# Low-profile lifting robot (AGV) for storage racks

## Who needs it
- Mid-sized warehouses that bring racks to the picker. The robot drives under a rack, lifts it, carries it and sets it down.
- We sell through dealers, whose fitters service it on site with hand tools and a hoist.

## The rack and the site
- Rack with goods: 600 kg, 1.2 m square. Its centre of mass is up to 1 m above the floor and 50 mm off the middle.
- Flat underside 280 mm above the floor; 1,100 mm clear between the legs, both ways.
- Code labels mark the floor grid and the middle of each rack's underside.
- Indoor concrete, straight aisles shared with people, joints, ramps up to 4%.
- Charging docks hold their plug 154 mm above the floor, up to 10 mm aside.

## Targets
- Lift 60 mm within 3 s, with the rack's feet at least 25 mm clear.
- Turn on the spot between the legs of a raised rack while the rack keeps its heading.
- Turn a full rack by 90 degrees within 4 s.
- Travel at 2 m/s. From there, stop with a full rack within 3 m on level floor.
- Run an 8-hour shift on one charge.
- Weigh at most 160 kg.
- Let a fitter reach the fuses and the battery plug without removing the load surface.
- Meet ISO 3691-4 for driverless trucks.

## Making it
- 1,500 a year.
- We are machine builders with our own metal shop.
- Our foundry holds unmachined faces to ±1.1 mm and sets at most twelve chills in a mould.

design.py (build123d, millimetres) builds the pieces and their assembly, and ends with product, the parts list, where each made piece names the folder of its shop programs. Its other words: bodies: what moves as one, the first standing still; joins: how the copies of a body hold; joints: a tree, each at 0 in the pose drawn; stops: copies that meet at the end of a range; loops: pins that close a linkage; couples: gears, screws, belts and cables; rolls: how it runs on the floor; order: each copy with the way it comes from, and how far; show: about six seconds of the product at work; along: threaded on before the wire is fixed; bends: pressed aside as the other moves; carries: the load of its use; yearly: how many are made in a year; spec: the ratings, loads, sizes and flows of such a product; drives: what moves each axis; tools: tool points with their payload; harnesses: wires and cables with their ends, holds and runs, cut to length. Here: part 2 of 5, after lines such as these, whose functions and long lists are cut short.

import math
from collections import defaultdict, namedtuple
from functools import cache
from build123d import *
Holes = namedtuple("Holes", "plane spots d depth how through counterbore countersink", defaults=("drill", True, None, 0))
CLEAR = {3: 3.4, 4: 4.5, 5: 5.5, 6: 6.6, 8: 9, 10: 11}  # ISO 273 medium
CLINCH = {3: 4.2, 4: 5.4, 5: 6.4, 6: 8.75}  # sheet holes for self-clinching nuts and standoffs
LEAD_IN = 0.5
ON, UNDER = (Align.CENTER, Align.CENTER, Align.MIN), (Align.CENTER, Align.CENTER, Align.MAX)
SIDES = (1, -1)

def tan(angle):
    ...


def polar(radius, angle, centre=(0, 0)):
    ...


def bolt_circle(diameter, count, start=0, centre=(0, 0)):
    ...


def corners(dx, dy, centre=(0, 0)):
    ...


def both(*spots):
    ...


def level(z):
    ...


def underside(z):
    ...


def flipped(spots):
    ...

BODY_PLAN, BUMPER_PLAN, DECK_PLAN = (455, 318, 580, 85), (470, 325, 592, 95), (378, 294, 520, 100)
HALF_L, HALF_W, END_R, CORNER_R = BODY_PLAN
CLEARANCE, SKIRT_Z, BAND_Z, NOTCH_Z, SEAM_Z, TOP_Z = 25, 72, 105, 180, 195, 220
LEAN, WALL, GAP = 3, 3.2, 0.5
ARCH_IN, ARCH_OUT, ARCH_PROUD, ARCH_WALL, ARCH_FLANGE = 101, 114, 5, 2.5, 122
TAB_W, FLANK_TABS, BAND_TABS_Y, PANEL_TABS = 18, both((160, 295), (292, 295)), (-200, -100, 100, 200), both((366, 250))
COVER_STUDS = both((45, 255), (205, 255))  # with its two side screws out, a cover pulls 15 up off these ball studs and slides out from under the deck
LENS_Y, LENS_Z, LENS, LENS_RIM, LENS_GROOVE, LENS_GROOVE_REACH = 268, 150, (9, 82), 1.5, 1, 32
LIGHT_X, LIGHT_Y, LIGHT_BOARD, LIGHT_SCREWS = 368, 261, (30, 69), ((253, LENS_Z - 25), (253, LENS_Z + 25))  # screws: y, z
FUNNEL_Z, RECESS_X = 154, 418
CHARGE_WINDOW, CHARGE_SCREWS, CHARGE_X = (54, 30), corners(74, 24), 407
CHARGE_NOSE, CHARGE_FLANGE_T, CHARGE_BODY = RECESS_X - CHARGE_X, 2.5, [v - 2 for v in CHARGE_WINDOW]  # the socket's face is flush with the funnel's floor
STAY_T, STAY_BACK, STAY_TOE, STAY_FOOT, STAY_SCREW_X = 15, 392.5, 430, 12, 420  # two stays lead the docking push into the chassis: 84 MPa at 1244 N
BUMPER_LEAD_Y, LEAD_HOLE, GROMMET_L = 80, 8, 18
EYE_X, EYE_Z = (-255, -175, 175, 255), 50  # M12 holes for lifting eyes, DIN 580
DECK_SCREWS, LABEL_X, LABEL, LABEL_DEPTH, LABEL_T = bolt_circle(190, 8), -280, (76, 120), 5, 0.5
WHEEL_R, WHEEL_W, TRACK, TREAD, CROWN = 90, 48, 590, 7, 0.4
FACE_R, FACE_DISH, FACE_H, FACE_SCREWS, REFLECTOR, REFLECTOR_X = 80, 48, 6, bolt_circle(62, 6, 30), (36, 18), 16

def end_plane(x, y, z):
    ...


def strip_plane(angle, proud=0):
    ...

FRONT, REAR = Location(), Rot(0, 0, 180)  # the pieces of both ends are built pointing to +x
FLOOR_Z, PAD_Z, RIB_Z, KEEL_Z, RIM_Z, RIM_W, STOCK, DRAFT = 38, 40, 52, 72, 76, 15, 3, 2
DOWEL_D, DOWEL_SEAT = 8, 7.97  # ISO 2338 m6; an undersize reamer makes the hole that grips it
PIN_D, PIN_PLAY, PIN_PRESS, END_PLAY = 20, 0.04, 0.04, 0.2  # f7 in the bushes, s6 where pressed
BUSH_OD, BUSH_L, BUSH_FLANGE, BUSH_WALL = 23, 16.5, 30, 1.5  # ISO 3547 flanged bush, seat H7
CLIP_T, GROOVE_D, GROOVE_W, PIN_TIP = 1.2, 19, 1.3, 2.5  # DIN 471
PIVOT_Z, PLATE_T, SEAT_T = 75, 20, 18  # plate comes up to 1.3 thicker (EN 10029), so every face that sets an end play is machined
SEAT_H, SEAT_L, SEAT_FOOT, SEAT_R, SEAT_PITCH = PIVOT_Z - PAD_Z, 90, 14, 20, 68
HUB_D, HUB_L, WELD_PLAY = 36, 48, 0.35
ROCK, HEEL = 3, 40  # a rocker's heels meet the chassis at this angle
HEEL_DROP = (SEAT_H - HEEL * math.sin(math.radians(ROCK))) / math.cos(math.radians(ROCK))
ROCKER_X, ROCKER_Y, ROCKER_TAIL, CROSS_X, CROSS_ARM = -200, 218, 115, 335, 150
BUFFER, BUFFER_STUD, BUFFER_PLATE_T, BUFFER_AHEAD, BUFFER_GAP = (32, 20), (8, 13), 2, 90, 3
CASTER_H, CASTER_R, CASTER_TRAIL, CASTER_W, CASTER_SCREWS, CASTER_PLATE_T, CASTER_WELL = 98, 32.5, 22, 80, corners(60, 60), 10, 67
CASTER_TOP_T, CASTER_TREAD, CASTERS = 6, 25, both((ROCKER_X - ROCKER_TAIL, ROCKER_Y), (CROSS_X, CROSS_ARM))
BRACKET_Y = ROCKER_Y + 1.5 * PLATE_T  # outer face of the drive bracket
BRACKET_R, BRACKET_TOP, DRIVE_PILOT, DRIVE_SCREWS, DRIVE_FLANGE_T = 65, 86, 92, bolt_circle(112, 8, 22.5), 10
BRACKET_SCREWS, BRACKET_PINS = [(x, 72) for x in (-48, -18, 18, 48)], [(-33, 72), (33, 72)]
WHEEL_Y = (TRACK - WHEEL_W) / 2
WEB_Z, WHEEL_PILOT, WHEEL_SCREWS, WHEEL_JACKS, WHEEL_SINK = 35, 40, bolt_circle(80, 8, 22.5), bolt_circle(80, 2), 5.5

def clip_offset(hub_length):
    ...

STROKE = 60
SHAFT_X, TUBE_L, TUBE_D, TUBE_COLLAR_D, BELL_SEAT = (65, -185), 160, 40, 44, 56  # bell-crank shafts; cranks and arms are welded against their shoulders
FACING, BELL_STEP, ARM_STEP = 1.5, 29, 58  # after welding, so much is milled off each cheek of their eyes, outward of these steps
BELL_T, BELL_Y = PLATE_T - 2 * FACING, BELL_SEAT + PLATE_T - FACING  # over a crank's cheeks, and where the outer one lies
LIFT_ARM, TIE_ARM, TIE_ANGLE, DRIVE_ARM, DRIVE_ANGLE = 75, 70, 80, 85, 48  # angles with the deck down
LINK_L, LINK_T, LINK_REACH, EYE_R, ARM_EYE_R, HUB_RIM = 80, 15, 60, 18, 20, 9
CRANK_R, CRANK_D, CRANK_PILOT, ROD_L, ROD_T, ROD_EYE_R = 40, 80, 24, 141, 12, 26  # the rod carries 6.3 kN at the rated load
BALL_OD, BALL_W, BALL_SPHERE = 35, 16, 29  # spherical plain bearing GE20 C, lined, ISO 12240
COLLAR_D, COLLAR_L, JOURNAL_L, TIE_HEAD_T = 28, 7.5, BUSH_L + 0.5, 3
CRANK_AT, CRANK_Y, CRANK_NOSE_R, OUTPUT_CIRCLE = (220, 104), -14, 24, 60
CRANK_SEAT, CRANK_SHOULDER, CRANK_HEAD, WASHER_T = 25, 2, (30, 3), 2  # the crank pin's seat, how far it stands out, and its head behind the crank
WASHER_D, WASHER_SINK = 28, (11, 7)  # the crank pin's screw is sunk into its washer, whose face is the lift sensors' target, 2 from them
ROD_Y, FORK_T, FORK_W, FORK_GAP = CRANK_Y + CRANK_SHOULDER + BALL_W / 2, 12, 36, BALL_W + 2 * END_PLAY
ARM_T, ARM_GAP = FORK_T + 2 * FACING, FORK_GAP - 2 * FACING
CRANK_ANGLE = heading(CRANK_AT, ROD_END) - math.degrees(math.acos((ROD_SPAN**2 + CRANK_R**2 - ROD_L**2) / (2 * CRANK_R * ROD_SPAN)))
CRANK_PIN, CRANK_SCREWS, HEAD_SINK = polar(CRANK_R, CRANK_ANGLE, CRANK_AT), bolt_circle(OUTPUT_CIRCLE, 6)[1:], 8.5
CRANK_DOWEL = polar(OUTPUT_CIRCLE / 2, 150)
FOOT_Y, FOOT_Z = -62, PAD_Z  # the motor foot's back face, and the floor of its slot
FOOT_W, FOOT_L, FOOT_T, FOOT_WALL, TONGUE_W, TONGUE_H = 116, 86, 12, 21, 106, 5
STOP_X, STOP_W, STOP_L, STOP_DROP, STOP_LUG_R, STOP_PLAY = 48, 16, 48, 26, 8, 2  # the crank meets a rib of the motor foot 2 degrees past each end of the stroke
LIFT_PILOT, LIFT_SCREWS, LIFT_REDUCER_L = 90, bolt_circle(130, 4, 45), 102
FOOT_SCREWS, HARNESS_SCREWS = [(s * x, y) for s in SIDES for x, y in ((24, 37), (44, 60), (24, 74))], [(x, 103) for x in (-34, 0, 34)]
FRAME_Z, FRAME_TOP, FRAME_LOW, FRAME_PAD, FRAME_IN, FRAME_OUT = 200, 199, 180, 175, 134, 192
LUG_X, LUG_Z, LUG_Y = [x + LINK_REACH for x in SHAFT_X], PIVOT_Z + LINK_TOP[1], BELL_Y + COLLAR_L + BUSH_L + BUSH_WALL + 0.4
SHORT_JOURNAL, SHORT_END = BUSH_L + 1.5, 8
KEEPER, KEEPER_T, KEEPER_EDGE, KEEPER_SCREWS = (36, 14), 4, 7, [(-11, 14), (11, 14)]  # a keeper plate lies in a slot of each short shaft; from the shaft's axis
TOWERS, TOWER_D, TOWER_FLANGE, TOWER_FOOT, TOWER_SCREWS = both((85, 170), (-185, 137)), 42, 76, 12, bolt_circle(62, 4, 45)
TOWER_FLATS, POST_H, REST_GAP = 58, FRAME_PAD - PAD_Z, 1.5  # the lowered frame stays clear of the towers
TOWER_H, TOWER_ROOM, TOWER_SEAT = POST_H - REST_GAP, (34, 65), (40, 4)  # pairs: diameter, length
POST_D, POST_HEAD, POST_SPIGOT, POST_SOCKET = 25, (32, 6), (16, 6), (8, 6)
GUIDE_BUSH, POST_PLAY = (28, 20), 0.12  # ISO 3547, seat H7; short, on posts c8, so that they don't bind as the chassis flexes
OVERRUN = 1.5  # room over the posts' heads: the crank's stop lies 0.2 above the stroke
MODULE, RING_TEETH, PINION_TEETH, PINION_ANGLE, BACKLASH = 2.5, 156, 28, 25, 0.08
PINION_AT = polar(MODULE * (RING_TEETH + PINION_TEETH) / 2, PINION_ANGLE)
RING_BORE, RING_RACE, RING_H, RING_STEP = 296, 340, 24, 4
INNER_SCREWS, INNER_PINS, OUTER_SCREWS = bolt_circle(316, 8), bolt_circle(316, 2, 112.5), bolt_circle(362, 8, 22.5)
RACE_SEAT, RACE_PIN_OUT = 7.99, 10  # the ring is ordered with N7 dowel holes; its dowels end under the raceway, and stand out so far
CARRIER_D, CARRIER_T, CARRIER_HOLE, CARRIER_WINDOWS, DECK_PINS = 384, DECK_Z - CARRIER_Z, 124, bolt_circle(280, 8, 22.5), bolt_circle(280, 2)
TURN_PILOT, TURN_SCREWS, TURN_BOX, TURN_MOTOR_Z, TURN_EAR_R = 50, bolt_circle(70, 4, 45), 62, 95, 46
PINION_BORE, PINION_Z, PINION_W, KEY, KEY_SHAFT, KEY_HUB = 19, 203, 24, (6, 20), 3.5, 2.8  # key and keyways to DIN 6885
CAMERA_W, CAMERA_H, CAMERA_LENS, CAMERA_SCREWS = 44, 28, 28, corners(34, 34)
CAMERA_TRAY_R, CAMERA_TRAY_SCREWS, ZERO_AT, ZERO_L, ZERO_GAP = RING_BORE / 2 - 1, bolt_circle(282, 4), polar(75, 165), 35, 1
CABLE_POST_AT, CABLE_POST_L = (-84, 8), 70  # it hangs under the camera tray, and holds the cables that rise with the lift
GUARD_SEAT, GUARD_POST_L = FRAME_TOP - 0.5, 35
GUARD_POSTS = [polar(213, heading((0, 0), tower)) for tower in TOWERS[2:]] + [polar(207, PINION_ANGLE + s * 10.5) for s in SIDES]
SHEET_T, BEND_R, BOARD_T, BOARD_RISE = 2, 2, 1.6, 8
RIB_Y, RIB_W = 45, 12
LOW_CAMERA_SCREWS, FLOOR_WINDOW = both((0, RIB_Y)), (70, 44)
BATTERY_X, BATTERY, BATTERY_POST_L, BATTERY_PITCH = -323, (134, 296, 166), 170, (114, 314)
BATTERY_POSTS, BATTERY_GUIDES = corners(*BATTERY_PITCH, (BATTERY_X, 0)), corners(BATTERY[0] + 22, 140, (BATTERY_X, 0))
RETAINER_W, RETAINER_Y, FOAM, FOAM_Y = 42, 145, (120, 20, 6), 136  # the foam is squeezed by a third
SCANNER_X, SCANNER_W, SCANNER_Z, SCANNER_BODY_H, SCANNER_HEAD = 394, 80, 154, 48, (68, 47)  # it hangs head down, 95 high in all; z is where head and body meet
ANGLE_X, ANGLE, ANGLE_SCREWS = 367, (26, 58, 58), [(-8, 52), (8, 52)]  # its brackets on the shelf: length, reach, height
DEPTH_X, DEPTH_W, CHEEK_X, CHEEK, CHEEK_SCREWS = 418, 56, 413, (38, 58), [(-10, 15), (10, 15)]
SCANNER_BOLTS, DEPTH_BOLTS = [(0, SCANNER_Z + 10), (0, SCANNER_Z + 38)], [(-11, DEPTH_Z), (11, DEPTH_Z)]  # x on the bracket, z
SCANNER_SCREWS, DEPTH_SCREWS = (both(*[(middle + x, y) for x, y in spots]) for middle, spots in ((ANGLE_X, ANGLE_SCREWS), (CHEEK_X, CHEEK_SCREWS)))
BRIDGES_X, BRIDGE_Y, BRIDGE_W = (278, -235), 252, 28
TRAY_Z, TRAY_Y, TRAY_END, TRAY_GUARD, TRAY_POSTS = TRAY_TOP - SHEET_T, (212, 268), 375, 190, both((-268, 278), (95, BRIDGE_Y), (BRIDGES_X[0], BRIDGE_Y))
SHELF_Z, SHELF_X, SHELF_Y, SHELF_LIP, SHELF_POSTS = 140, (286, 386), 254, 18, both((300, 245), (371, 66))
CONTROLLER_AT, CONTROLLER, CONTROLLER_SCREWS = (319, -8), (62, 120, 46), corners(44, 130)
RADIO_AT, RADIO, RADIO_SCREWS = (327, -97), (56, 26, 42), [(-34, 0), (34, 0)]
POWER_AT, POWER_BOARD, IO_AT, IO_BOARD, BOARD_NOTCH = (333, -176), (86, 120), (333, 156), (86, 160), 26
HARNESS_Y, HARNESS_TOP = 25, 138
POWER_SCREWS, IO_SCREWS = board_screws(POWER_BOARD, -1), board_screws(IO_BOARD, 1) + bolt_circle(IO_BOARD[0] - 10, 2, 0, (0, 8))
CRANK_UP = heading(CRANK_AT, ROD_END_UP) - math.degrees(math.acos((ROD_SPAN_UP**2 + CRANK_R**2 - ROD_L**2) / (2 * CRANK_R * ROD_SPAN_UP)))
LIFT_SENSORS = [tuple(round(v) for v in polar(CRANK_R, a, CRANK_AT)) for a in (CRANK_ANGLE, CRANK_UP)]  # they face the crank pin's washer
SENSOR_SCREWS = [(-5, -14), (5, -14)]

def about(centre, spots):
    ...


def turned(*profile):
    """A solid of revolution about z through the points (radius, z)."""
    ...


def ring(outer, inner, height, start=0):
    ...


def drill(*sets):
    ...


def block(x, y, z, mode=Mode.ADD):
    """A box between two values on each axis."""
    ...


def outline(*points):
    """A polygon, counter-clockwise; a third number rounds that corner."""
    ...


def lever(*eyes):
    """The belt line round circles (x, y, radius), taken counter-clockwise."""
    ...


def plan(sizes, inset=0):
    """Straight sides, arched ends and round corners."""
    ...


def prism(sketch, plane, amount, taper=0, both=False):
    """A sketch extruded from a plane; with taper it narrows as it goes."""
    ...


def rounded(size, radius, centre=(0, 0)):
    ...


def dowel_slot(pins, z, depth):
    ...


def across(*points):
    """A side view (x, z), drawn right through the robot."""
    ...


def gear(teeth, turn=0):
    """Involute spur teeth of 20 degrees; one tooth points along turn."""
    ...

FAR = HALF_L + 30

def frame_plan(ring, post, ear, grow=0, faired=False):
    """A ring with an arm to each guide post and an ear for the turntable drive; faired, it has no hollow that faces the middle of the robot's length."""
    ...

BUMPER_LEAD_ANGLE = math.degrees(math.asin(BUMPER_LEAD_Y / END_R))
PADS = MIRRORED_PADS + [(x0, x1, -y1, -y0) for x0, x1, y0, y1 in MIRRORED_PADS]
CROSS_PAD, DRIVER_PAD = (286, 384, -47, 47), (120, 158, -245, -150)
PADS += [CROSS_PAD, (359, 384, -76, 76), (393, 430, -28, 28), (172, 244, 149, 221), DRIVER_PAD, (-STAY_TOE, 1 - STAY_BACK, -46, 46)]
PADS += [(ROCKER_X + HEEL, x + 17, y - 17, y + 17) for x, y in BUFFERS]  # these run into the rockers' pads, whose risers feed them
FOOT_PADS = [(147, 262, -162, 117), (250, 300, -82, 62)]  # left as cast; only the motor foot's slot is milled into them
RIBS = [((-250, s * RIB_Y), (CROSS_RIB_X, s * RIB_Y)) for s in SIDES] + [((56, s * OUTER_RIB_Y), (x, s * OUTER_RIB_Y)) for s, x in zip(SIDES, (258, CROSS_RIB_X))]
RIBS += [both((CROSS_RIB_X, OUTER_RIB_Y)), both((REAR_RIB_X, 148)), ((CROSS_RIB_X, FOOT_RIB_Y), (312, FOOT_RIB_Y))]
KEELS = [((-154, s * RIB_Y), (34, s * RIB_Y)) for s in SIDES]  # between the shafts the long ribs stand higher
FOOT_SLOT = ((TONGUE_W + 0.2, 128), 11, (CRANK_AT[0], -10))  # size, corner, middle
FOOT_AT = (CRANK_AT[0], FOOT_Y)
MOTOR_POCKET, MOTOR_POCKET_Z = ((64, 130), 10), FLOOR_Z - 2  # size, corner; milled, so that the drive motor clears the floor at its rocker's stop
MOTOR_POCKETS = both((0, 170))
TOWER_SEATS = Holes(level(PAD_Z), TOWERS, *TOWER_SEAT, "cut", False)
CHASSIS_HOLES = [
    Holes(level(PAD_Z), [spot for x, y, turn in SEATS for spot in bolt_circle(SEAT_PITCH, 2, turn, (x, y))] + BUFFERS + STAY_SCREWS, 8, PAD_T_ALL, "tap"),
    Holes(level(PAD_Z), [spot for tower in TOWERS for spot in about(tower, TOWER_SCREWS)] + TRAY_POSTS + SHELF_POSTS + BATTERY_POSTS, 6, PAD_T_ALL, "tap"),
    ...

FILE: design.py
SKIRT_HOLES = [Holes(Plane((0, s * HALF_W, EYE_Z), x_dir=(1, 0, 0), z_dir=(0, s, 0)), [(x, 0) for x in EYE_X], 12, RIM_W + 2, "tap", countersink=14) for s in SIDES]
SKIRT_HOLES += [Holes(Plane(end * strip_plane(s * BUMPER_LEAD_ANGLE).location), [(0, 0)], LEAD_HOLE, RIM_W + 2) for end, s in ((FRONT, 1), (REAR, -1))]


def edges_at(builder, z):
    return [e for e in builder.edges() if abs(e.center().Z - z) < 0.01 and e.bounding_box().size.Z < 0.01]


def pad_plan(pads, grow=0):
    with BuildSketch() as sketch:
        for x0, x1, y0, y1 in pads:
            with Locations((x0 - grow, y0 - grow)):
                Rectangle(x1 - x0 + 2 * grow, y1 - y0 + 2 * grow, align=Align.MIN)
        fillet(sketch.vertices(), 3.5)
    return sketch.sketch


def rib_plan(ribs):
    with BuildSketch() as sketch:
        for a, b in ribs:
            SlotCenterPoint(((a[0] + b[0]) / 2, (a[1] + b[1]) / 2), b, RIB_W)
    return sketch.sketch


@cache
def chassis_casting():
    bottom, top = CLEARANCE - STOCK, RIM_Z + STOCK
    with BuildPart() as pads:
        add(prism(plan(BODY_PLAN), level(FLOOR_Z), -2))
        add(prism(pad_plan(PADS + FOOT_PADS), level(FLOOR_Z), PAD_Z + STOCK - FLOOR_Z, taper=DRAFT))
        fillet([edge for wire in pads.faces().filter_by(Plane.XY).sort_by(Axis.Z)[1].inner_wires() for edge in wire.edges()], 2.5)
    with BuildPart() as casting:
        add(prism(plan(BODY_PLAN, -STOCK - 1), level(bottom), top - bottom, taper=1.2))
        add(prism(plan(BODY_PLAN, RIM_W), level(top), FLOOR_Z - top, taper=DRAFT), mode=Mode.SUBTRACT)
        for ribs, z in ((RIBS, RIB_Z), (KEELS, KEEL_Z)):
            add(prism(rib_plan(ribs), level(FLOOR_Z), z - FLOOR_Z, taper=DRAFT))
        with Locations(level(FLOOR_Z)), Locations(*LOW_CAMERA_SCREWS):
            Cone(9, 7.5, top - FLOOR_Z, align=ON)
        with Locations(level(FLOOR_Z)), Locations(*BATTERY_GUIDES):
            Cone(10, 4, RIM_Z - FLOOR_Z, align=ON)  # they lead the battery onto its dowels
        fillet(edges_at(casting, FLOOR_Z), 3)
        add(pads.part)
        with BuildSketch(level(RIB_Z)):
            with Locations(*CASTERS):
                Circle(CASTER_WELL)
            RectangleRounded(*FLOOR_WINDOW, 10)
            with Locations(*both((0, BRACKET_Y + 2))):
                RectangleRounded(106, 54, 6)
        extrude(amount=bottom - RIB_Z, taper=DRAFT, mode=Mode.SUBTRACT)
        for s in SIDES:
            with Locations(Plane((0, s * (WHEEL_Y - 5), WHEEL_R), x_dir=(1, 0, 0), z_dir=(0, s, tan(DRAFT)))):
                Cylinder(ARCH_IN + 7, 80, align=ON, mode=Mode.SUBTRACT)
    return casting.part


def make_chassis():
    with BuildPart() as chassis:
        add(prism(plan(BODY_PLAN), level(CLEARANCE), SKIRT_Z - CLEARANCE))
        add(prism(plan(BODY_PLAN, WALL + GAP), level(SKIRT_Z), RIM_Z - SKIRT_Z))  # spigot for the shells
        add(chassis_casting(), mode=Mode.INTERSECT)
        add(prism(pad_plan(PADS, 0.5), level(PAD_Z), STOCK + 1), mode=Mode.SUBTRACT)
        for x0, x1, y0, y1 in (CROSS_PAD, DRIVER_PAD):  # here the cutter runs out into the foot's pads
            add(prism(rounded((x1 - x0 + 6, y1 - y0 + 6), 10, ((x0 + x1) / 2, (y0 + y1) / 2)), level(PAD_Z), STOCK + 1), mode=Mode.SUBTRACT)
        add(prism(rounded(*FOOT_SLOT), level(FOOT_Z), TONGUE_H), mode=Mode.SUBTRACT)
        add([prism(rounded(*MOTOR_POCKET, spot), level(MOTOR_POCKET_Z), PAD_Z - MOTOR_POCKET_Z) for spot in MOTOR_POCKETS], mode=Mode.SUBTRACT)
        drill(TOWER_SEATS, *CHASSIS_HOLES, *SKIRT_HOLES)
    return chassis.part


# ---------------------------------------------------------------- Plates: cut from steel or aluminium, then bored


def plate(sketch, thickness, holes=()):
    with BuildPart() as part:
        extrude(sketch, thickness, dir=(0, 0, 1))
        drill(*holes)
    return part.part


def on_hub(profile, hub=HUB_D):
    with BuildSketch() as sketch:
        add(profile)
        Circle((hub + WELD_PLAY) / 2, mode=Mode.SUBTRACT)
    return sketch.sketch


SEAT_TOP = Plane((0, SEAT_R, SEAT_T / 2), x_dir=(1, 0, 0), z_dir=(0, 1, 0))
SEAT_BORE = Holes(level(SEAT_T), [(0, 0)], PIN_D, SEAT_T, "ream")
SEAT_DOWEL = Holes(-SEAT_TOP.offset(-SEAT_H - SEAT_R), [(0, 0)], DOWEL_D, 9, "ream", False)
SEAT_HOLES = [Holes(SEAT_TOP.offset(SEAT_FOOT - SEAT_H - SEAT_R), bolt_circle(SEAT_PITCH, 2), CLEAR[8], SEAT_FOOT), Holes(SEAT_TOP, [(0, 0)], 6, SEAT_R - PIN_D / 2, "tap")]


def seat_profile(stock=0):
    x, sole, foot = SEAT_L / 2, -SEAT_H - stock, SEAT_FOOT - SEAT_H
    return outline((-x, sole), (x, sole), (x, foot, 2), (SEAT_R, foot, 5), (SEAT_R, SEAT_R, 16), (-SEAT_R, SEAT_R, 16), (-SEAT_R, foot, 5), (-x, foot, 2))


def make_pivot_seat():
    return plate(seat_profile(), SEAT_T, [SEAT_BORE, SEAT_DOWEL, *SEAT_HOLES])


AXLE_AT = (-ROCKER_X, WHEEL_R - PIVOT_Z)  # in the side rocker, from its pivot
CASTER_TOP = CASTER_H + CASTER_PLATE_T - PIVOT_Z
SIDE_ROCKER_HOLES = [Holes(level(PLATE_T), about(AXLE_AT, BRACKET_SCREWS), 10, PLATE_T, "tap"), Holes(level(PLATE_T), about(AXLE_AT, BRACKET_PINS), DOWEL_SEAT, PLATE_T, "ream")]


def caster_spine(arm):
    """The end of a rocker, which lies on the caster plate like a rib; from below, round the tip."""
    root = arm - CASTER_W / 2
    return [(root, CASTER_TOP - CASTER_PLATE_T), (root, CASTER_TOP), (arm + 25, CASTER_TOP), (arm + 25, CASTER_TOP + 10, 3), (root, CASTER_TOP + 19, 30)]


def side_rocker_profile(stock=0):
    x, top, sole = AXLE_AT[0], AXLE_AT[1] + BRACKET_TOP, PAD_Z + BUFFER[1] + BUFFER_GAP - PIVOT_Z
    over_buffer = [(BUFFER_AHEAD + s * (BUFFER[0] / 2 + 4), sole, 6) for s in (-1, 1)]
    head = [(x - 46, top - 30, 10), (x + 62, top - 30, 4), (x + 62, top, 4), (x - 78, top, 16)]
    tail = [(-p[0], *p[1:]) for p in reversed(caster_spine(ROCKER_TAIL))]
    under_heels = [(s * HEEL, -HEEL_DROP - stock) for s in (-1, 1) if stock]
    return on_hub(outline((-HEEL, -HEEL_DROP), *under_heels, (HEEL, -HEEL_DROP), *over_buffer, *head, (BUFFER_AHEAD - 10, 33, 20), (0, 33, 30), *tail))


def make_side_rocker():
    return plate(side_rocker_profile(), PLATE_T, SIDE_ROCKER_HOLES)


def make_cross_rocker():
    arm = [(HEEL, -HEEL_DROP), (CROSS_ARM - 72, 8, 20), *caster_spine(CROSS_ARM), (52, 28, 30)]
    return plate(on_hub(outline(*arm, *[(-p[0], *p[1:]) for p in reversed(arm)])), PLATE_T)


CASTER_TAPS = Holes(level(CASTER_PLATE_T), CASTER_SCREWS, 8, CASTER_PLATE_T, "tap")


def caster_plate_profile():
    return rounded((CASTER_W, CASTER_W), 6)


def make_caster_plate():
    return plate(caster_plate_profile(), CASTER_PLATE_T, [CASTER_TAPS])


BRACKET_HOLES = [
    Holes(level(PLATE_T), [(0, 0)], DRIVE_PILOT, PLATE_T, "ream"),
    Holes(level(PLATE_T), DRIVE_SCREWS, 8, PLATE_T, "tap"),
    Holes(level(PLATE_T), BRACKET_SCREWS, CLEAR[10], PLATE_T),
    Holes(level(PLATE_T), BRACKET_PINS[:1], DOWEL_D, PLATE_T, "ream"),
]


def bracket_profile():
    return lever((0, 0, BRACKET_R), (54, BRACKET_TOP - 8, 8), (-54, BRACKET_TOP - 8, 8))


def make_drive_bracket():
    with BuildPart() as bracket:
        add(plate(bracket_profile(), PLATE_T, BRACKET_HOLES))
        dowel_slot(BRACKET_PINS, PLATE_T, PLATE_T)
    return bracket.part


BELL_EYES = [polar(LIFT_ARM, -TIE_ANGLE / 2), polar(TIE_ARM, TIE_ANGLE / 2)]
BELL_CRANK_HOLES = [Holes(level(PLATE_T - FACING), BELL_EYES, PIN_D, BELL_T, "ream")]
DRIVE_ARM_HOLES = [Holes(level(ARM_T - FACING), [(DRIVE_ARM, 0)], PIN_D, FORK_T, "ream")]


def faced_lever(sketch, thickness, step, holes):
    """A plate whose cheeks are milled outward of a step."""
    with BuildPart() as part:
        extrude(sketch, thickness, dir=(0, 0, 1))
        for z in (0, thickness - FACING):
            block((step, FAR), (-FAR, FAR), (z, z + FACING), Mode.SUBTRACT)
        drill(*holes)
    return part.part


def bell_crank_profile():
    return on_hub(lever((0, 0, HUB_D / 2 + HUB_RIM), *[(*eye, EYE_R) for eye in BELL_EYES]))


def make_bell_crank():
    return faced_lever(bell_crank_profile(), PLATE_T, BELL_STEP, BELL_CRANK_HOLES)


def drive_arm_profile():
    with BuildSketch() as sketch:
        Circle(TUBE_D / 2 + HUB_RIM)
        with Locations((DRIVE_ARM, 0)):
            Circle(ARM_EYE_R)
        Rectangle(DRIVE_ARM, FORK_W, align=(Align.MIN, Align.CENTER))  # the tie links pass this waist on their way in
        fillet([v for v in sketch.vertices() if abs(abs(v.Y) - FORK_W / 2) < 0.01], 25)
    return on_hub(sketch.sketch, TUBE_D)


def make_drive_arm():
    return faced_lever(drive_arm_profile(), ARM_T, ARM_STEP, DRIVE_ARM_HOLES)


def link_profile(length, eye, shank):
    with BuildSketch() as sketch:
        with Locations((0, 0), (length, 0)):
            Circle(eye)
        Rectangle(length, shank, align=(Align.MIN, Align.CENTER))
        fillet([v for v in sketch.vertices() if abs(abs(v.Y) - shank / 2) < 0.01], 15)
    return sketch.sketch


def link_holes(length, bore, thickness):
    return [Holes(level(thickness), [(0, 0), (length, 0)], bore, thickness, "ream")]


TIE_L = SHAFT_X[0] - SHAFT_X[1]
LINKS = {  # centres, eye radius, shank, bore, thickness
    "lift": (LINK_L, EYE_R, 24, BUSH_OD, LINK_T),
    "tie": (TIE_L, EYE_R, 20, BUSH_OD, LINK_T),
    "rod": (ROD_L, ROD_EYE_R, 28, BALL_OD - 0.02, ROD_T),  # M7
}


def link(length, eye, shank, bore, thickness):
    return plate(link_profile(length, eye, shank), thickness, link_holes(length, bore, thickness))


def make_lift_link():
    return link(*LINKS["lift"])


def make_tie_link():
    return link(*LINKS["tie"])


def make_connecting_rod():
    return link(*LINKS["rod"])


CRANK_HOLES = [
    Holes(level(PLATE_T), [(0, 0)], CRANK_PILOT, PLATE_T, "ream"),
    Holes(level(PLATE_T), [(CRANK_R, 0)], CRANK_SEAT, PLATE_T, "ream"),
    Holes(level(PLATE_T), [CRANK_DOWEL], DOWEL_SEAT, PLATE_T, "ream"),
    Holes(level(PLATE_T), CRANK_SCREWS, CLEAR[8], PLATE_T, counterbore=(14, HEAD_SINK)),
]
CRANK_RECESS = Holes(underside(0), [(CRANK_R, 0)], CRANK_HEAD[0] + 1, CRANK_HEAD[1] + END_PLAY, "cut", False)


def stop_face(angle, side):
    """The two round ends of the flat that lies on a stop rib when the crank stands at this angle."""
    return [(*tuple(Vector(side * x, STOP_DROP - STOP_LUG_R).rotate(Axis.Z, angle))[:2], STOP_LUG_R) for x in (STOP_X, 20)][::side]


def crank_profile():
    with BuildSketch() as sketch:
        Circle(CRANK_D / 2)
        add(lever(*stop_face(CRANK_UP + STOP_PLAY, -1), (CRANK_R, 0, CRANK_NOSE_R), *stop_face(CRANK_ANGLE - STOP_PLAY, 1)))
    return sketch.sketch


def make_crank():
    return plate(crank_profile(), PLATE_T, [*CRANK_HOLES, CRANK_RECESS])


def keeper_profile():
    with BuildSketch() as sketch:
        add(rounded(KEEPER, 2, (0, KEEPER_EDGE + KEEPER[1] / 2)))
        with Locations(*KEEPER_SCREWS):
            Circle(CLEAR[5] / 2, mode=Mode.SUBTRACT)
    return sketch.sketch


def make_keeper_plate():
    return plate(keeper_profile(), KEEPER_T)


STAY_FACE = CHARGE_X - CHARGE_FLANGE_T - STAY_SCREW_X  # in the stay, from its screw
STAY_HOLES = [
    Holes(Plane((0, STAY_FOOT, STAY_T / 2), x_dir=(1, 0, 0), z_dir=(0, 1, 0)), [(0, 0)], CLEAR[8], STAY_FOOT),
    Holes(end_plane(STAY_FACE, FUNNEL_Z - PAD_Z, STAY_T / 2), [(z, 0) for y, z in CHARGE_SCREWS if y > 0], 4, STAY_FACE + STAY_SCREW_X - STAY_BACK, "tap"),
]


def stay_profile(stock=0):
    back, toe, middle = STAY_BACK - STAY_SCREW_X, STAY_TOE - STAY_SCREW_X, FUNNEL_Z - PAD_Z
    return outline((back, -stock), (toe, -stock), (toe, STAY_FOOT, 2), (-10, STAY_FOOT, 3), (STAY_FACE, middle - 24), (STAY_FACE, middle + 20, 2), (back, middle + 20, 2))


def make_socket_stay():
    return plate(stay_profile(), STAY_T, STAY_HOLES)


CARRIER_HOLES = [
    Holes(level(CARRIER_T), OUTER_SCREWS, CLEAR[8], CARRIER_T, countersink=18.4),
    Holes(level(CARRIER_T), DECK_SCREWS, 8, CARRIER_T, "tap"),
    Holes(level(CARRIER_T), [ZERO_AT], 6, CARRIER_T, "tap"),
    Holes(level(CARRIER_T), DECK_PINS, DOWEL_SEAT, CARRIER_T, "ream"),
]


def carrier_profile():
    with BuildSketch() as sketch:
        Circle(CARRIER_D / 2)
        Circle(CARRIER_HOLE / 2, mode=Mode.SUBTRACT)
        with Locations(*CARRIER_WINDOWS):
            Circle(25, mode=Mode.SUBTRACT)  # a key reaches the inner race's screws through these
    return sketch.sketch


def make_deck_carrier():
    return plate(carrier_profile(), CARRIER_T, CARRIER_HOLES)


# ---------------------------------------------------------------- Turned pieces

JOURNAL_R, PRESS_R, COLLAR_R, RELIEF_R = (PIN_D - PIN_PLAY) / 2, (PIN_D + PIN_PRESS) / 2, COLLAR_D / 2, PIN_D / 2 - 0.3


def sleeve(diameter, bore, length):
    r, b, c = diameter / 2, bore / 2, LEAD_IN
    return turned((b, c), (b + c, 0), (r - c, 0), (r, c), (r, length - c), (r - c, length), (b + c, length), (b, length - c))


def make_rocker_hub():
    return sleeve(HUB_D, BUSH_OD, HUB_L)


TUBE_STEPS = [(TUBE_D, 2 * BELL_SEAT, TUBE_L / 2), (TUBE_COLLAR_D, ARM_GAP, TUBE_L / 2 - ROD_Y)]  # diameter, length, middle


def make_torque_tube():
    with BuildPart() as tube:
        add(sleeve(HUB_D, BUSH_OD, TUBE_L))
        add([ring(d, BUSH_OD, length, middle - length / 2) for d, length, middle in TUBE_STEPS])
    return tube.part


def groove(before, root, after, z):
    """A groove for a ring, or a relief for the grinding wheel, between two radii."""
    return [(before, z), (root, z), (root, z + GROOVE_W), (after, z + GROOVE_W)]


def clip_end(z):
    """A journal's end from its ring groove outward."""
    tip = z + GROOVE_W + PIN_TIP
    return [*groove(JOURNAL_R, GROOVE_D / 2, JOURNAL_R, z), (JOURNAL_R, tip - 0.8), (JOURNAL_R - 0.8, tip), (0, tip)]


def axle_profile(groove_at):
    end = clip_end(groove_at)
    return [(r, -z) for r, z in reversed(end)] + end

LINK_PIN = [
    (0, -BELL_T), (PRESS_R - 0.8, -BELL_T), (PRESS_R, 0.8 - BELL_T), *groove(PRESS_R, RELIEF_R, COLLAR_R, -GROOVE_W),
    *groove(COLLAR_R, RELIEF_R, JOURNAL_R, COLLAR_L), *clip_end(COLLAR_L + JOURNAL_L)]
TIE_PIN = [  # pressed through its bell crank from outside: head and ring shut crank and tie link in between them
    (0, -BELL_T - TIE_HEAD_T), (COLLAR_R, -BELL_T - TIE_HEAD_T), *groove(COLLAR_R, RELIEF_R, PRESS_R, -BELL_T),
    (PRESS_R, 0), (JOURNAL_R, 0), *clip_end(JOURNAL_L)]
SHORT_TIP = PLATE_T + SHORT_JOURNAL
SHORT_SHAFT = [(0, -SHORT_END), (JOURNAL_R - 0.8, -SHORT_END), (JOURNAL_R, 0.8 - SHORT_END), (JOURNAL_R, SHORT_TIP - 0.8), (JOURNAL_R - 0.8, SHORT_TIP), (0, SHORT_TIP)]
PULLER_THREAD, KEEPER_SLOT = Holes(underside(-SHORT_END), [(0, 0)], 6, 12, "tap", False), KEEPER_T + END_PLAY
ROD_PIN_R, ROD_PIN_GROOVE = (PIN_D - 0.01) / 2, FORK_GAP / 2 + FORK_T + END_PLAY  # g6 in the spherical bearing
ROD_PIN = [(ROD_PIN_R if r == JOURNAL_R else r, z) for r, z in axle_profile(ROD_PIN_GROOVE)]
CRANK_SEAT_R, CRANK_NECK, CRANK_TIP = (CRANK_SEAT + PIN_PRESS) / 2, CRANK_RECESS.depth - PLATE_T, CRANK_SHOULDER + BALL_W - 0.3  # the washer clamps the ball
CRANK_STUD = [
    (0, CRANK_NECK - CRANK_HEAD[1]), (CRANK_HEAD[0] / 2, CRANK_NECK - CRANK_HEAD[1]), *groove(CRANK_HEAD[0] / 2, CRANK_SEAT / 2 - 0.3, CRANK_SEAT_R, CRANK_NECK),
    (CRANK_SEAT_R, CRANK_SHOULDER - LEAD_IN), (CRANK_SEAT_R - LEAD_IN, CRANK_SHOULDER), (PIN_D / 2, CRANK_SHOULDER, 0.4),  # journal j6, with a fillet at its root
    (PIN_D / 2, CRANK_TIP - LEAD_IN), (PIN_D / 2 - LEAD_IN, CRANK_TIP), (0, CRANK_TIP)]
CRANK_THREAD = Holes(level(CRANK_TIP), [(0, 0)], 6, 15, "tap", False)
CRANK_WASHER_H = WASHER_T + WASHER_SINK[1]
POST_R, SPIGOT_R, POST_TOP = (POST_D - POST_PLAY) / 2, POST_SPIGOT[0] / 2 - 0.03, POST_H + POST_SPIGOT[1] - 0.5
POST_FOOT = TOWER_ROOM[1] - STROKE - OVERRUN  # the head keeps the post in its tower, and stands on the chassis until the frame is screwed on
GUIDE_POST = [
    (0, POST_FOOT - POST_HEAD[1]), (POST_HEAD[0] / 2, POST_FOOT - POST_HEAD[1]), *groove(POST_HEAD[0] / 2, POST_R - 0.3, POST_R, POST_FOOT),
    (POST_R, POST_H - 1), (POST_R - 1, POST_H), (SPIGOT_R, POST_H), (SPIGOT_R, POST_TOP - LEAD_IN), (SPIGOT_R - LEAD_IN, POST_TOP), (0, POST_TOP)]
POST_THREAD = Holes(level(POST_TOP), [(0, 0)], 8, 20, "tap", False)
POST_PILOT = Holes(underside(GUIDE_POST[0][1]), [(0, 0)], POST_SOCKET[0], POST_SOCKET[1] + 3, through=False)


def make_rocker_pin():
    return turned(*axle_profile(clip_offset(HUB_L)))


def make_lift_axle():
    return turned(*axle_profile(clip_offset(TUBE_L)))


def make_link_pin():
    return turned(*LINK_PIN)


def make_tie_pin():
    return turned(*TIE_PIN)


def make_rod_pin():
    return turned(*ROD_PIN)


def make_crank_pin():
    with BuildPart() as pin:
        with BuildSketch(Plane.XZ):
            add(outline(*CRANK_STUD))
        revolve(axis=Axis.Z)
        drill(CRANK_THREAD)
    return pin.part


def make_crank_washer():
    with BuildPart() as washer:
        Cylinder(WASHER_D / 2, CRANK_WASHER_H, align=ON)
        chamfer(washer.edges().group_by(Axis.Z)[-1], LEAD_IN)
        drill(Holes(level(CRANK_WASHER_H), [(0, 0)], CLEAR[CRANK_THREAD.d], CRANK_WASHER_H, counterbore=WASHER_SINK))
    return washer.part


def make_short_shaft():
    with BuildPart() as shaft:
        add(turned(*SHORT_SHAFT))
        block((-PIN_D, PIN_D), (KEEPER_EDGE, PIN_D), (END_PLAY / 2 - KEEPER_SLOT, END_PLAY / 2), Mode.SUBTRACT)
        drill(PULLER_THREAD)
    return shaft.part


def make_guide_post():
    with BuildPart() as post:
        add(turned(*GUIDE_POST))
        drill(POST_THREAD, POST_PILOT)
        with BuildSketch(POST_PILOT.plane):
            RegularPolygon(POST_SOCKET[0] / 2 + 0.05, 6, major_radius=False)  # for a hexagon key, ISO 2936
        extrude(amount=-POST_SOCKET[1], mode=Mode.SUBTRACT)
    return post.part


def make_pinion():
    with BuildPart() as pinion:
        extrude(gear(PINION_TEETH), PINION_W, dir=(0, 0, 1))
        drill(Holes(level(PINION_W), [(0, 0)], PINION_BORE, PINION_W / 2, "ream"), Holes(underside(0), [(0, 0)], PINION_BORE, PINION_W / 2, "ream"))
        block((0, PINION_BORE / 2 + KEY_HUB), (-KEY[0] / 2, KEY[0] / 2), (0, PINION_W), Mode.SUBTRACT)
    return pinion.part


# ---------------------------------------------------------------- Smaller castings

HUB_R, HUB_PAD_R, SMALL_STOCK = WHEEL_R - TREAD, 50, 2
WHEEL_HOLES = [
    Holes(level(WHEEL_W), WHEEL_SCREWS, CLEAR[5], WHEEL_W - WEB_Z, counterbore=(10, WHEEL_SINK)),
    Holes(level(WHEEL_W), WHEEL_JACKS, 6, WHEEL_W - WEB_Z, "tap"),
    Holes(level(WHEEL_W), FACE_SCREWS, 4, WHEEL_W - WEB_Z, "tap"),
]


def wheel_hub_casting():
    s = SMALL_STOCK
    with BuildPart() as casting:
        with BuildSketch(Plane.XZ):
            add(outline((0, WEB_Z - s), (HUB_PAD_R - 4, WEB_Z - s), (HUB_PAD_R + 2, WEB_Z + 2, 4), (HUB_R - 8, WEB_Z + 2, 5), (HUB_R - 6, -s),
                        (HUB_R + s, -s), (HUB_R + s + 2, WHEEL_W + s), (0, WHEEL_W + s)))
        revolve(axis=Axis.Z)
    return casting.part


def make_wheel_hub():
    with BuildPart() as hub:
        add(wheel_hub_casting())
        Cylinder(HUB_R, WHEEL_W, align=ON, mode=Mode.INTERSECT)
        Cylinder(HUB_PAD_R, WEB_Z, align=ON, mode=Mode.SUBTRACT)
        drill(Holes(underside(WEB_Z), [(0, 0)], WHEEL_PILOT, WHEEL_W - WEB_Z, "ream"), *WHEEL_HOLES)
    return hub.part


TOWER_CORE, TOWER_NECK, TOWER_SPIGOT_R, TOWER_SPIGOT_L = (30, 22), 25.5, TOWER_SEAT[0] / 2 - 0.02, TOWER_SEAT[1] - 0.5
TOWER_HOLES = Holes(level(TOWER_FOOT), TOWER_SCREWS, CLEAR[6], TOWER_FOOT)


def guide_tower_casting():
    s, r, flange, end = SMALL_STOCK, TOWER_D / 2, TOWER_FLANGE / 2 + SMALL_STOCK, -SMALL_STOCK - TOWER_SPIGOT_L
    with BuildPart() as casting:
        with BuildSketch(Plane.XZ):
            add(outline((TOWER_CORE[0] / 2, end), (TOWER_SPIGOT_R + s - 0.2, end), (TOWER_SPIGOT_R + s, -s, 1.5), (flange, -s), (flange - 0.6, TOWER_FOOT + s), (r + 2.3, TOWER_FOOT + s, 2),
                        (r - 1, TOWER_H + s), (TOWER_CORE[1] / 2, TOWER_H + s)))
        revolve(axis=Axis.Z)
        add(prism(outline(*corners(2 * TOWER_FLANGE, TOWER_FLATS)), level(end), TOWER_H + s - end, taper=DRAFT), mode=Mode.INTERSECT)  # flats pass the pivot seats
    return casting.part


def make_guide_tower():
    room, seat, end = TOWER_ROOM[0] / 2, GUIDE_BUSH[0] / 2, -TOWER_SPIGOT_L
    with BuildPart() as tower:
        add(guide_tower_casting())
        add(turned((room, end), (TOWER_SPIGOT_R - LEAD_IN, end), (TOWER_SPIGOT_R, end + LEAD_IN), (TOWER_SPIGOT_R, 0), (TOWER_FLANGE / 2, 0), (TOWER_FLANGE / 2, TOWER_H),
                   (seat + LEAD_IN, TOWER_H), (seat, TOWER_H - LEAD_IN), (seat, TOWER_ROOM[1]), (room, TOWER_ROOM[1])), mode=Mode.INTERSECT)
        add(ring(TOWER_FLANGE + 2, 2 * TOWER_NECK, 3, TOWER_FOOT), mode=Mode.SUBTRACT)
        drill(TOWER_HOLES)
    return tower.part


FOOT_AXIS = CRANK_AT[1] - FOOT_Z
FOOT_BACK = Plane((0, 0, FOOT_AXIS), x_dir=(1, 0, 0), z_dir=(0, -1, 0))
FOOT_BACK_HOLES = [Holes(FOOT_BACK, [(0, 0)], LIFT_PILOT, FOOT_WALL, "ream"), Holes(FOOT_BACK, LIFT_SCREWS[:2], 8, FOOT_WALL + 2, "tap"), Holes(FOOT_BACK, LIFT_SCREWS[2:], 8, 18, "tap", False)]
STOP_Z, STOP_START = FOOT_AXIS - STOP_DROP, FOOT_WALL + 3  # the milled tops of the stop ribs
FOOT_HOLES = Holes(level(FOOT_T + 4), FOOT_SCREWS, CLEAR[10], FOOT_T + 4, counterbore=(17, 4))


def motor_foot_casting():
    s, top, lean = SMALL_STOCK, FOOT_AXIS + FOOT_W / 2, FOOT_L * tan(1.2)
    with BuildPart() as casting:
        with BuildSketch(Plane.YZ):
            add(outline((-s, -s - lean), (FOOT_L, -s), (FOOT_L, FOOT_T + s), (FOOT_WALL, FOOT_T + s + lean, 3), (FOOT_WALL, top - 1, 3), (-s, top)))
        extrude(amount=FOOT_W, both=True)
        for side in SIDES:
            add(prism(rounded((2 * STOP_W, STOP_Z), 2, (side * (STOP_X + STOP_W / 2), STOP_Z / 2 + 1.5 * s)), Plane.XZ.offset(-FOOT_WALL), FOOT_WALL - STOP_L, taper=1.2))
        add(prism(rounded((FOOT_W, 2 * top + 1), 12), Plane.XZ.offset(s), -FOOT_L - s, taper=1.2), mode=Mode.INTERSECT)
        with Locations(FOOT_BACK.offset(s)):
            Cone(LIFT_PILOT / 2 - s, LIFT_PILOT / 2 - s - 1, FOOT_WALL + s, align=UNDER, mode=Mode.SUBTRACT)
    return casting.part


def make_motor_foot():
    with BuildPart() as foot:
        add(motor_foot_casting())
        block((-FOOT_W, FOOT_W), (0, FAR), (0, FAR), Mode.INTERSECT)
        for s in SIDES:
            block((s * TONGUE_W / 2, s * FOOT_W), (0, FAR), (0, TONGUE_H), Mode.SUBTRACT)
        block((-FOOT_W, FOOT_W), (STOP_START, FAR), (STOP_Z, FOOT_AXIS), Mode.SUBTRACT)
        drill(*FOOT_BACK_HOLES, FOOT_HOLES)
    return foot.part


FRAME_T, FRAME_SLOT_DEPTH = FRAME_Z - FRAME_PAD, RACE_PIN_OUT + 1
FRAME_BOSSES = [(spot, 18) for spot in TOWERS] + [(PINION_AT, TURN_EAR_R - 4)]
FRAME_TOP_HOLES = [
    Holes(level(FRAME_Z), INNER_SCREWS, 8, 24, "tap", False),
    Holes(level(FRAME_Z), INNER_PINS[:1], DOWEL_D, FRAME_Z - FRAME_LOW, "ream"),
    Holes(level(FRAME_Z), CAMERA_TRAY_SCREWS, 4, 10, "tap", False),
    Holes(level(FRAME_Z), GUARD_POSTS, 4, 12, "tap", False, (10, FRAME_Z - GUARD_SEAT)),
    Holes(level(FRAME_Z), TOWERS, CLEAR[8], FRAME_T, counterbore=(14, HEAD_SINK)),
    Holes(level(FRAME_Z), about(PINION_AT, TURN_SCREWS), CLEAR[6], FRAME_T, counterbore=(11, HEAD_SINK)),
    Holes(level(FRAME_Z), [PINION_AT], TURN_PILOT, FRAME_T, "ream"),
]
TOOLING_HOLES = Holes(underside(FRAME_LOW), bolt_circle(364, 4), CLEAR[6], FRAME_TOP - FRAME_LOW)
POST_SEATS = Holes(underside(FRAME_PAD), flipped(TOWERS), *POST_SPIGOT, "cut", False)
LUG_HOLES = [Holes(Plane((0, s * (LUG_Y + PLATE_T), LUG_Z), x_dir=(1, 0, 0), z_dir=(0, s, 0)), [(x, 0) for x in LUG_X], PIN_D, PLATE_T, "ream") for s in SIDES]
LUG_HOLES += [Holes(h.plane, [(x + u, -s * v) for x in LUG_X for u, v in KEEPER_SCREWS], 5, PLATE_T, "tap") for s, h in zip(SIDES, LUG_HOLES)]
LUG_W, GATE_FLAT = 44, FRAME_OUT - 2.5


@cache
def lift_frame_casting():
    top = FRAME_TOP
    with BuildPart() as lug:
        add(prism(rounded((LUG_W + 2, PLATE_T + 7), 4), level(FRAME_LOW), LUG_Z - SEAT_R - FRAME_LOW, taper=DRAFT))
        add(across((-LUG_W, LUG_Z + 14), (-10, LUG_Z - SEAT_R), (10, LUG_Z - SEAT_R), (LUG_W, LUG_Z + 14), (LUG_W, top), (-LUG_W, top)), mode=Mode.INTERSECT)
    with BuildPart() as casting:
        add(prism(frame_plan(FRAME_OUT, 22, TURN_EAR_R), level(top), FRAME_LOW - top, taper=DRAFT))
        with Locations(*both(*[(x, LUG_Y + PLATE_T / 2) for x in LUG_X])):
            add(lug.part)
            add(prism(rounded((LUG_W + 6, PLATE_T + 11), 6), level(top), FRAME_LOW - top, taper=DRAFT))
        for spot, radius in FRAME_BOSSES:
            with Locations((*spot, FRAME_LOW)):
                Cone(radius, radius + 2, FRAME_LOW - FRAME_PAD + SMALL_STOCK, align=UNDER)
        with Locations((0, 0, top)):
            Cone(FRAME_IN + 1, FRAME_IN, top - FRAME_LOW, align=UNDER, mode=Mode.SUBTRACT)
        add(turned((FRAME_IN, top), (RING_RACE / 2 + 1, top), (RING_RACE / 2, FRAME_Z + STOCK), (FRAME_IN + 1, FRAME_Z + STOCK)))  # seat of the slewing ring
    return casting.part


def make_lift_frame():
    with BuildPart() as frame:
        add(lift_frame_casting())
        split(bisect_by=level(FRAME_Z), keep=Keep.BOTTOM)
        block((-FAR, FAR), (GATE_FLAT, FAR), (0, FRAME_Z), Mode.SUBTRACT)
        for spot, radius in FRAME_BOSSES:
            with Locations((*spot, FRAME_PAD)):
                Cylinder(radius + 2, STOCK, align=UNDER, mode=Mode.SUBTRACT)
        for x in LUG_X:
            for y in (LUG_Y - 5, LUG_Y + PLATE_T, -LUG_Y, -LUG_Y - PLATE_T - 5):
                block((x - 0.6 * LUG_W, x + 0.6 * LUG_W), (y, y + 5), (0, FRAME_PAD), Mode.SUBTRACT)  # the lugs' cheeks
        drill(*FRAME_TOP_HOLES, POST_SEATS, TOOLING_HOLES, *LUG_HOLES)
        dowel_slot(INNER_PINS, FRAME_Z, FRAME_SLOT_DEPTH)  # its flanks face the pinion, so both dowels set the mesh
    return frame.part


# ---------------------------------------------------------------- Sheet metal and boards


def folded(line, plane, length):
    """Sheet bent along a line of points, which is its middle, and drawn out both ways."""
    with BuildPart() as sheet:
        with BuildSketch(plane):
            with BuildLine():
                FilletPolyline(*line, radius=BEND_R + SHEET_T / 2)
            trace(line_width=SHEET_T)
        extrude(amount=length / 2, both=True)
    return sheet.part


def pierce(plane, *groups):
    """Laser-cut openings in the sheet under a plane: a diameter or (length, width), then the places."""
    for size, spots in groups:
        if isinstance(size, tuple):
            add([prism(rounded(size, 1, spot), plane, -SHEET_T) for spot in spots], mode=Mode.SUBTRACT)
        else:
            drill(Holes(plane, spots, size, SHEET_T, "cut", False))


LANE_Y, TRAY_TIES_X = 231, (230, 150, 50, -50, -150, -265)
TRAY_CLINCH = [(s * x, y) for x, y in FLANK_TABS + PANEL_TABS if y > 0 for s in SIDES]
TRAY_COVER_NUTS = [(s * x, y) for x, y in COVER_STUDS if y > 0 for s in SIDES]
TRAY_GUARD_H, TRAY_EAR = 18, (44, 38)


def make_cable_tray():
    inner, outer, half = *TRAY_Y, SHEET_T / 2
    with BuildPart() as tray:
        add(folded([(inner + half, TRAY_GUARD_H), (inner + half, half), (outer, half)], Plane.YZ, 2 * TRAY_GUARD))  # the upstand keeps the cables off the moving guard
        with BuildSketch():
            add(outline((-TRAY_END, inner + 6, 4), (TRAY_END, inner + 6, 4), (TRAY_END, outer, 12), (-TRAY_END, outer, 12)))
            for x, y in TRAY_CLINCH[:4]:
                SlotCenterPoint((x, outer), (x, y), TAB_W)
            add([rounded(TRAY_EAR, 5, (s * TRAY_POSTS[0][0], outer)) for s in SIDES])  # the rear post stands outside the rocker's seat
        extrude(amount=SHEET_T)
        pierce(level(SHEET_T), ((60, 14), [(0, outer)]))  # notch for the mudguard
        posts = [(s * x, y) for x, y in TRAY_POSTS if y > 0 for s in SIDES]  # one tray serves both sides
        slots = [(x, y) for x in sorted({s * x for x in TRAY_TIES_X for s in SIDES}) for y in (LANE_Y - 5, LANE_Y + 5)]
        pierce(level(SHEET_T), (CLEAR[6], posts), (CLINCH[6], [(s * BRIDGES_X[1], BRIDGE_Y) for s in SIDES]), (CLINCH[4], TRAY_CLINCH), (CLINCH[5], TRAY_COVER_NUTS), ((6, 2.5), slots))
        pierce(level(SHEET_T), (9, [(s * x, y) for x, y in SHELF_STANDOFFS if y > inner for s in SIDES]))  # a driver reaches the boards' corner screws through these
    return tray.part


BRIDGE_TIES_Y = range(-150, 151, 60)


def make_cable_bridge():
    with BuildPart() as bridge:
        extrude(rounded((BRIDGE_W, 2 * BRIDGE_Y + 20), 5), SHEET_T)
        pierce(level(SHEET_T), (CLEAR[6], both((0, BRIDGE_Y))), ((2.5, 6), [(0, y) for y in BRIDGE_TIES_Y]))
    return bridge.part


UNIT_NUTS = about(CONTROLLER_AT, CONTROLLER_SCREWS) + about(RADIO_AT, RADIO_SCREWS)
SHELF_NUTS = UNIT_NUTS + SCANNER_SCREWS
SHELF_STANDOFFS = about(POWER_AT, POWER_SCREWS) + about(IO_AT, IO_SCREWS)
SHELF_LIP_Y, SHELF_TIE_Y = (100, 200), -130


def make_shelf():
    back, front, half = *SHELF_X, SHEET_T / 2
    lip = folded([(back, half), (front - half, half), (front - half, SHELF_LIP)], Plane.XZ, SHELF_LIP_Y[1] - SHELF_LIP_Y[0])
    notch = [(SCANNER_X - SCANNER_W / 2 - 6, SCANNER_W / 2 - 2, 4), (front - 6, SCANNER_W / 2 - 2, 2)]  # for the scanner's head and leads
    with BuildPart() as shelf:
        with Locations(*both((0, sum(SHELF_LIP_Y) / 2))):
            add(lip)
        side = [*notch, (front - 6, 212, 4), (338, SHELF_Y, 4), (back, SHELF_Y, 4)]
        extrude(outline(*side, *[(x, -y, r) for x, y, r in reversed(side)]), SHEET_T, dir=(0, 0, 1))
        pierce(level(SHEET_T), (CLEAR[6], SHELF_POSTS), (CLINCH[4], SHELF_NUTS), (CLINCH[3], SHELF_STANDOFFS))
        pierce(end_plane(front, 0, SHELF_LIP - 5), ((6, 2.5), [(SHELF_TIE_Y, 0)]))
    return shelf.part


def make_retaining_plate():
    with BuildPart() as part:
        extrude(rounded((BATTERY[0], RETAINER_W), 5, (0, RETAINER_Y)), SHEET_T)
        pierce(level(SHEET_T), (CLEAR[6], corners(*BATTERY_PITCH)[:2]))
    return part.part


def make_scanner_bracket():
    y, half = (SCANNER_W + SHEET_T) / 2, SHEET_T / 2
    length, reach, height = ANGLE
    with BuildPart() as bracket:
        add(folded([(reach, half), (y, half), (y, height)], Plane.YZ, length))
        pierce(level(SHEET_T), (CLEAR[4], ANGLE_SCREWS))
        flank = Plane((0, y - half, -SHELF_Z - SHEET_T), x_dir=(1, 0, 0), z_dir=(0, -1, 0))
        pierce(flank, (CLEAR[5], SCANNER_BOLTS[:1]), ((7, CLEAR[5]), SCANNER_BOLTS[1:]))  # the long hole sets the scanner's tilt
    return bracket.part


def make_camera_bracket():
    y, half = (DEPTH_W + SHEET_T) / 2, SHEET_T / 2
    with BuildPart() as bracket:
        add(folded([(6, half), (y, half), (y, CHEEK[1])], Plane.YZ, CHEEK[0]))
        pierce(level(SHEET_T), (CLEAR[4], CHEEK_SCREWS))
        pierce(Plane((0, y - half, -PAD_Z), x_dir=(1, 0, 0), z_dir=(0, -1, 0)), (CLEAR[4], DEPTH_BOLTS))
    return bracket.part


HARNESS_W, HARNESS_TIES = 100, [(-40, 66), (0, 66), (40, 66)]  # ties: x from the crank's axis, z


def make_harness_plate():
    half = SHEET_T / 2
    with BuildPart() as part:
        add(folded([(HARNESS_Y + 25, FOOT_Z + half), (HARNESS_Y + half, FOOT_Z + half), (HARNESS_Y + half, HARNESS_TOP)], Plane.YZ.offset(CRANK_AT[0]), HARNESS_W))
        pierce(level(FOOT_Z + SHEET_T), (CLEAR[5], about(FOOT_AT, HARNESS_SCREWS)))
        slots = [(CRANK_AT[0] + x, z + s * 4) for x, z in HARNESS_TIES for s in SIDES]
        pierce(Plane.XZ.offset(-HARNESS_Y), (CLEAR[3], [spot for sensor in LIFT_SENSORS for spot in about(sensor, SENSOR_SCREWS)]), ((6, 2.5), slots))
        pierce(Plane.XZ.offset(-HARNESS_Y), ((7, 40), about((0, 16), LIFT_SENSORS)))  # the sensors' leads drop into these
    return part.part


def make_camera_plate():
    with BuildPart() as part:
        extrude(lever((0, RIB_Y, 8), (-17, 17, 6), (-17, -17, 6), (0, -RIB_Y, 8), (17, -17, 6), (17, 17, 6)), SHEET_T, dir=(0, 0, 1))
        pierce(level(SHEET_T), (CLEAR[4], LOW_CAMERA_SCREWS), (CLEAR[3], CAMERA_SCREWS), (CAMERA_LENS + 0.4, [(0, 0)]))
    return part.part


def make_camera_tray():
    with BuildPart() as tray:
        with BuildSketch():
            Circle(CAMERA_TRAY_R)  # it shuts the ring's bore against fingers and dirt
        extrude(amount=SHEET_T)
        pierce(level(SHEET_T), (CLEAR[4], CAMERA_TRAY_SCREWS), (CLEAR[3], CAMERA_SCREWS), (CAMERA_LENS + 0.4, [(0, 0)]), (8.5, [ZERO_AT]), (CLINCH[4], [CABLE_POST_AT]))
    return tray.part


def board(size, side, screws):
    x, y = size[0] / 2, size[1] / 2
    points = [(-x, -y), (x, -y), (x, y - BOARD_NOTCH), (x - BOARD_NOTCH, y), (-x, y)]
    return plate(outline(*[(u, side * v) for u, v in points][::side]), BOARD_T, [Holes(level(BOARD_T), screws, 3.2, BOARD_T)])


def make_power_board():
    return board(POWER_BOARD, -1, POWER_SCREWS)


def make_io_board():
    return board(IO_BOARD, 1, IO_SCREWS)


LIGHT_HOLES = [(y - LIGHT_Y, z - LENS_Z) for y, z in LIGHT_SCREWS]


def make_light_board():
    return plate(outline(*corners(*LIGHT_BOARD)), BOARD_T, [Holes(level(BOARD_T), LIGHT_HOLES, 3.2, BOARD_T)])


# ---------------------------------------------------------------- Standard parts

HEADS = {  # diameter, height, key
    "ISO4762": {3: (5.5, 3, 2.5), 4: (7, 4, 3), 5: (8.5, 5, 4), 6: (10, 6, 5), 8: (13, 8, 6), 10: (16, 10, 8)},
    "DIN7984": {8: (13, 5, 5)},
    "ISO7380": {3: (5.7, 1.65, 2), 4: (7.6, 2.2, 2.5), 5: (9.5, 2.75, 3), 6: (10.5, 3.3, 4)},
    "ISO10642": {4: (8.96, 2.48, 2.5), 8: (17.92, 4.96, 5)},
    "ISO4026": {6: (6, 7, 3)},
    "TAPPING": {2.9: (5.5, 2.4, 2), 3.5: (6.6, 2.9, 2.5), 4.2: (8, 3.5, 3)},
}


@cache
def make_screw(standard, d, length):
    head, height, key = HEADS[standard][d]
    r, top = head / 2, height * (standard not in ("ISO10642", "ISO4026"))
    tip = [(0.1 * d, -length), (d / 2, 0.8 * d - length)] if standard == "TAPPING" else [(0.4 * d, -length), (d / 2, 0.1 * d - length)]
    crown = {"ISO4762": [(d / 2, 0), (r, 0), (r, 0.9 * top), (0.9 * r, top)], "ISO10642": [(d / 2, -height), (r, 0)], "ISO4026": [(r, 0)]}
    with BuildPart() as screw:
        add(turned((0, -length), *tip, *crown.get(standard, [(d / 2, 0), (r, 0), (r, 0.3 * top), (0.8 * r, 0.7 * top), (0.5 * r, top)]), (0, top)))
        with BuildSketch(level(top)):
            RegularPolygon(key / 2, 6, major_radius=False)
        extrude(amount=-0.55 * height, mode=Mode.SUBTRACT)
    return screw.part


def hexagon(flats, height, bore):
    with BuildPart() as nut:
        with BuildSketch():
            RegularPolygon(flats / 2, 6, major_radius=False)
            Circle(bore / 2, mode=Mode.SUBTRACT)
        extrude(amount=height)
    return nut.part


def make_lock_nut():
    with BuildPart() as nut:
        add([hexagon(7, 3.2, 4), ring(6.6, 4, 5)])
    return nut.part


def make_dowel(length):
    return turned((0, 0), (3.2, 0), (4, 0.8), (4, length - 0.8), (3.2, length), (0, length))


def make_clinch_nut(d):
    (r, height), shank = {4: (3.95, 2), 5: (4.35, 2), 6: (5.5, 4)}[d], CLINCH[d] / 2
    return turned((d / 2, -0.9), (shank, -0.9), (shank, 0), (r, 0), (r, height), (d / 2, height))


STANDOFFS = {4: (7, 8, 10), 6: (10, 10, 14)}  # across flats, lengths of the stud and of the tapped hole


def make_standoff(d, length):
    flats, stud, hole = STANDOFFS[d]
    with BuildPart() as post:
        add(hexagon(flats, length, d))
        add(ring(d, 0, length + stud - hole, -stud))
    return post.part


def make_flanged_bush():
    r, seat, foot = PIN_D / 2, BUSH_OD / 2, BUSH_WALL - BUSH_L
    return turned((r, foot), (seat - 0.2, foot), (seat, foot + 0.6), (seat, 0), (BUSH_FLANGE / 2, 0), (BUSH_FLANGE / 2, BUSH_WALL), (r + 0.8, BUSH_WALL), (r, BUSH_WALL - 0.8))


def make_circlip():
    with BuildPart() as clip:
        with BuildSketch():
            with Locations((0, 0.5)):
                Circle(GROOVE_D / 2 + 2.1)
            with Locations((0, -GROOVE_D / 2)):
                Rectangle(11.6, 8)
            Circle(GROOVE_D / 2 + 4, mode=Mode.INTERSECT)
            Circle(GROOVE_D / 2, mode=Mode.SUBTRACT)
            Rectangle(3.6, GROOVE_D, align=(Align.CENTER, Align.MAX), mode=Mode.SUBTRACT)
            with Locations((-3.8, -10.9), (3.8, -10.9)):
                Circle(1, mode=Mode.SUBTRACT)
        extrude(amount=CLIP_T)
    return clip.part
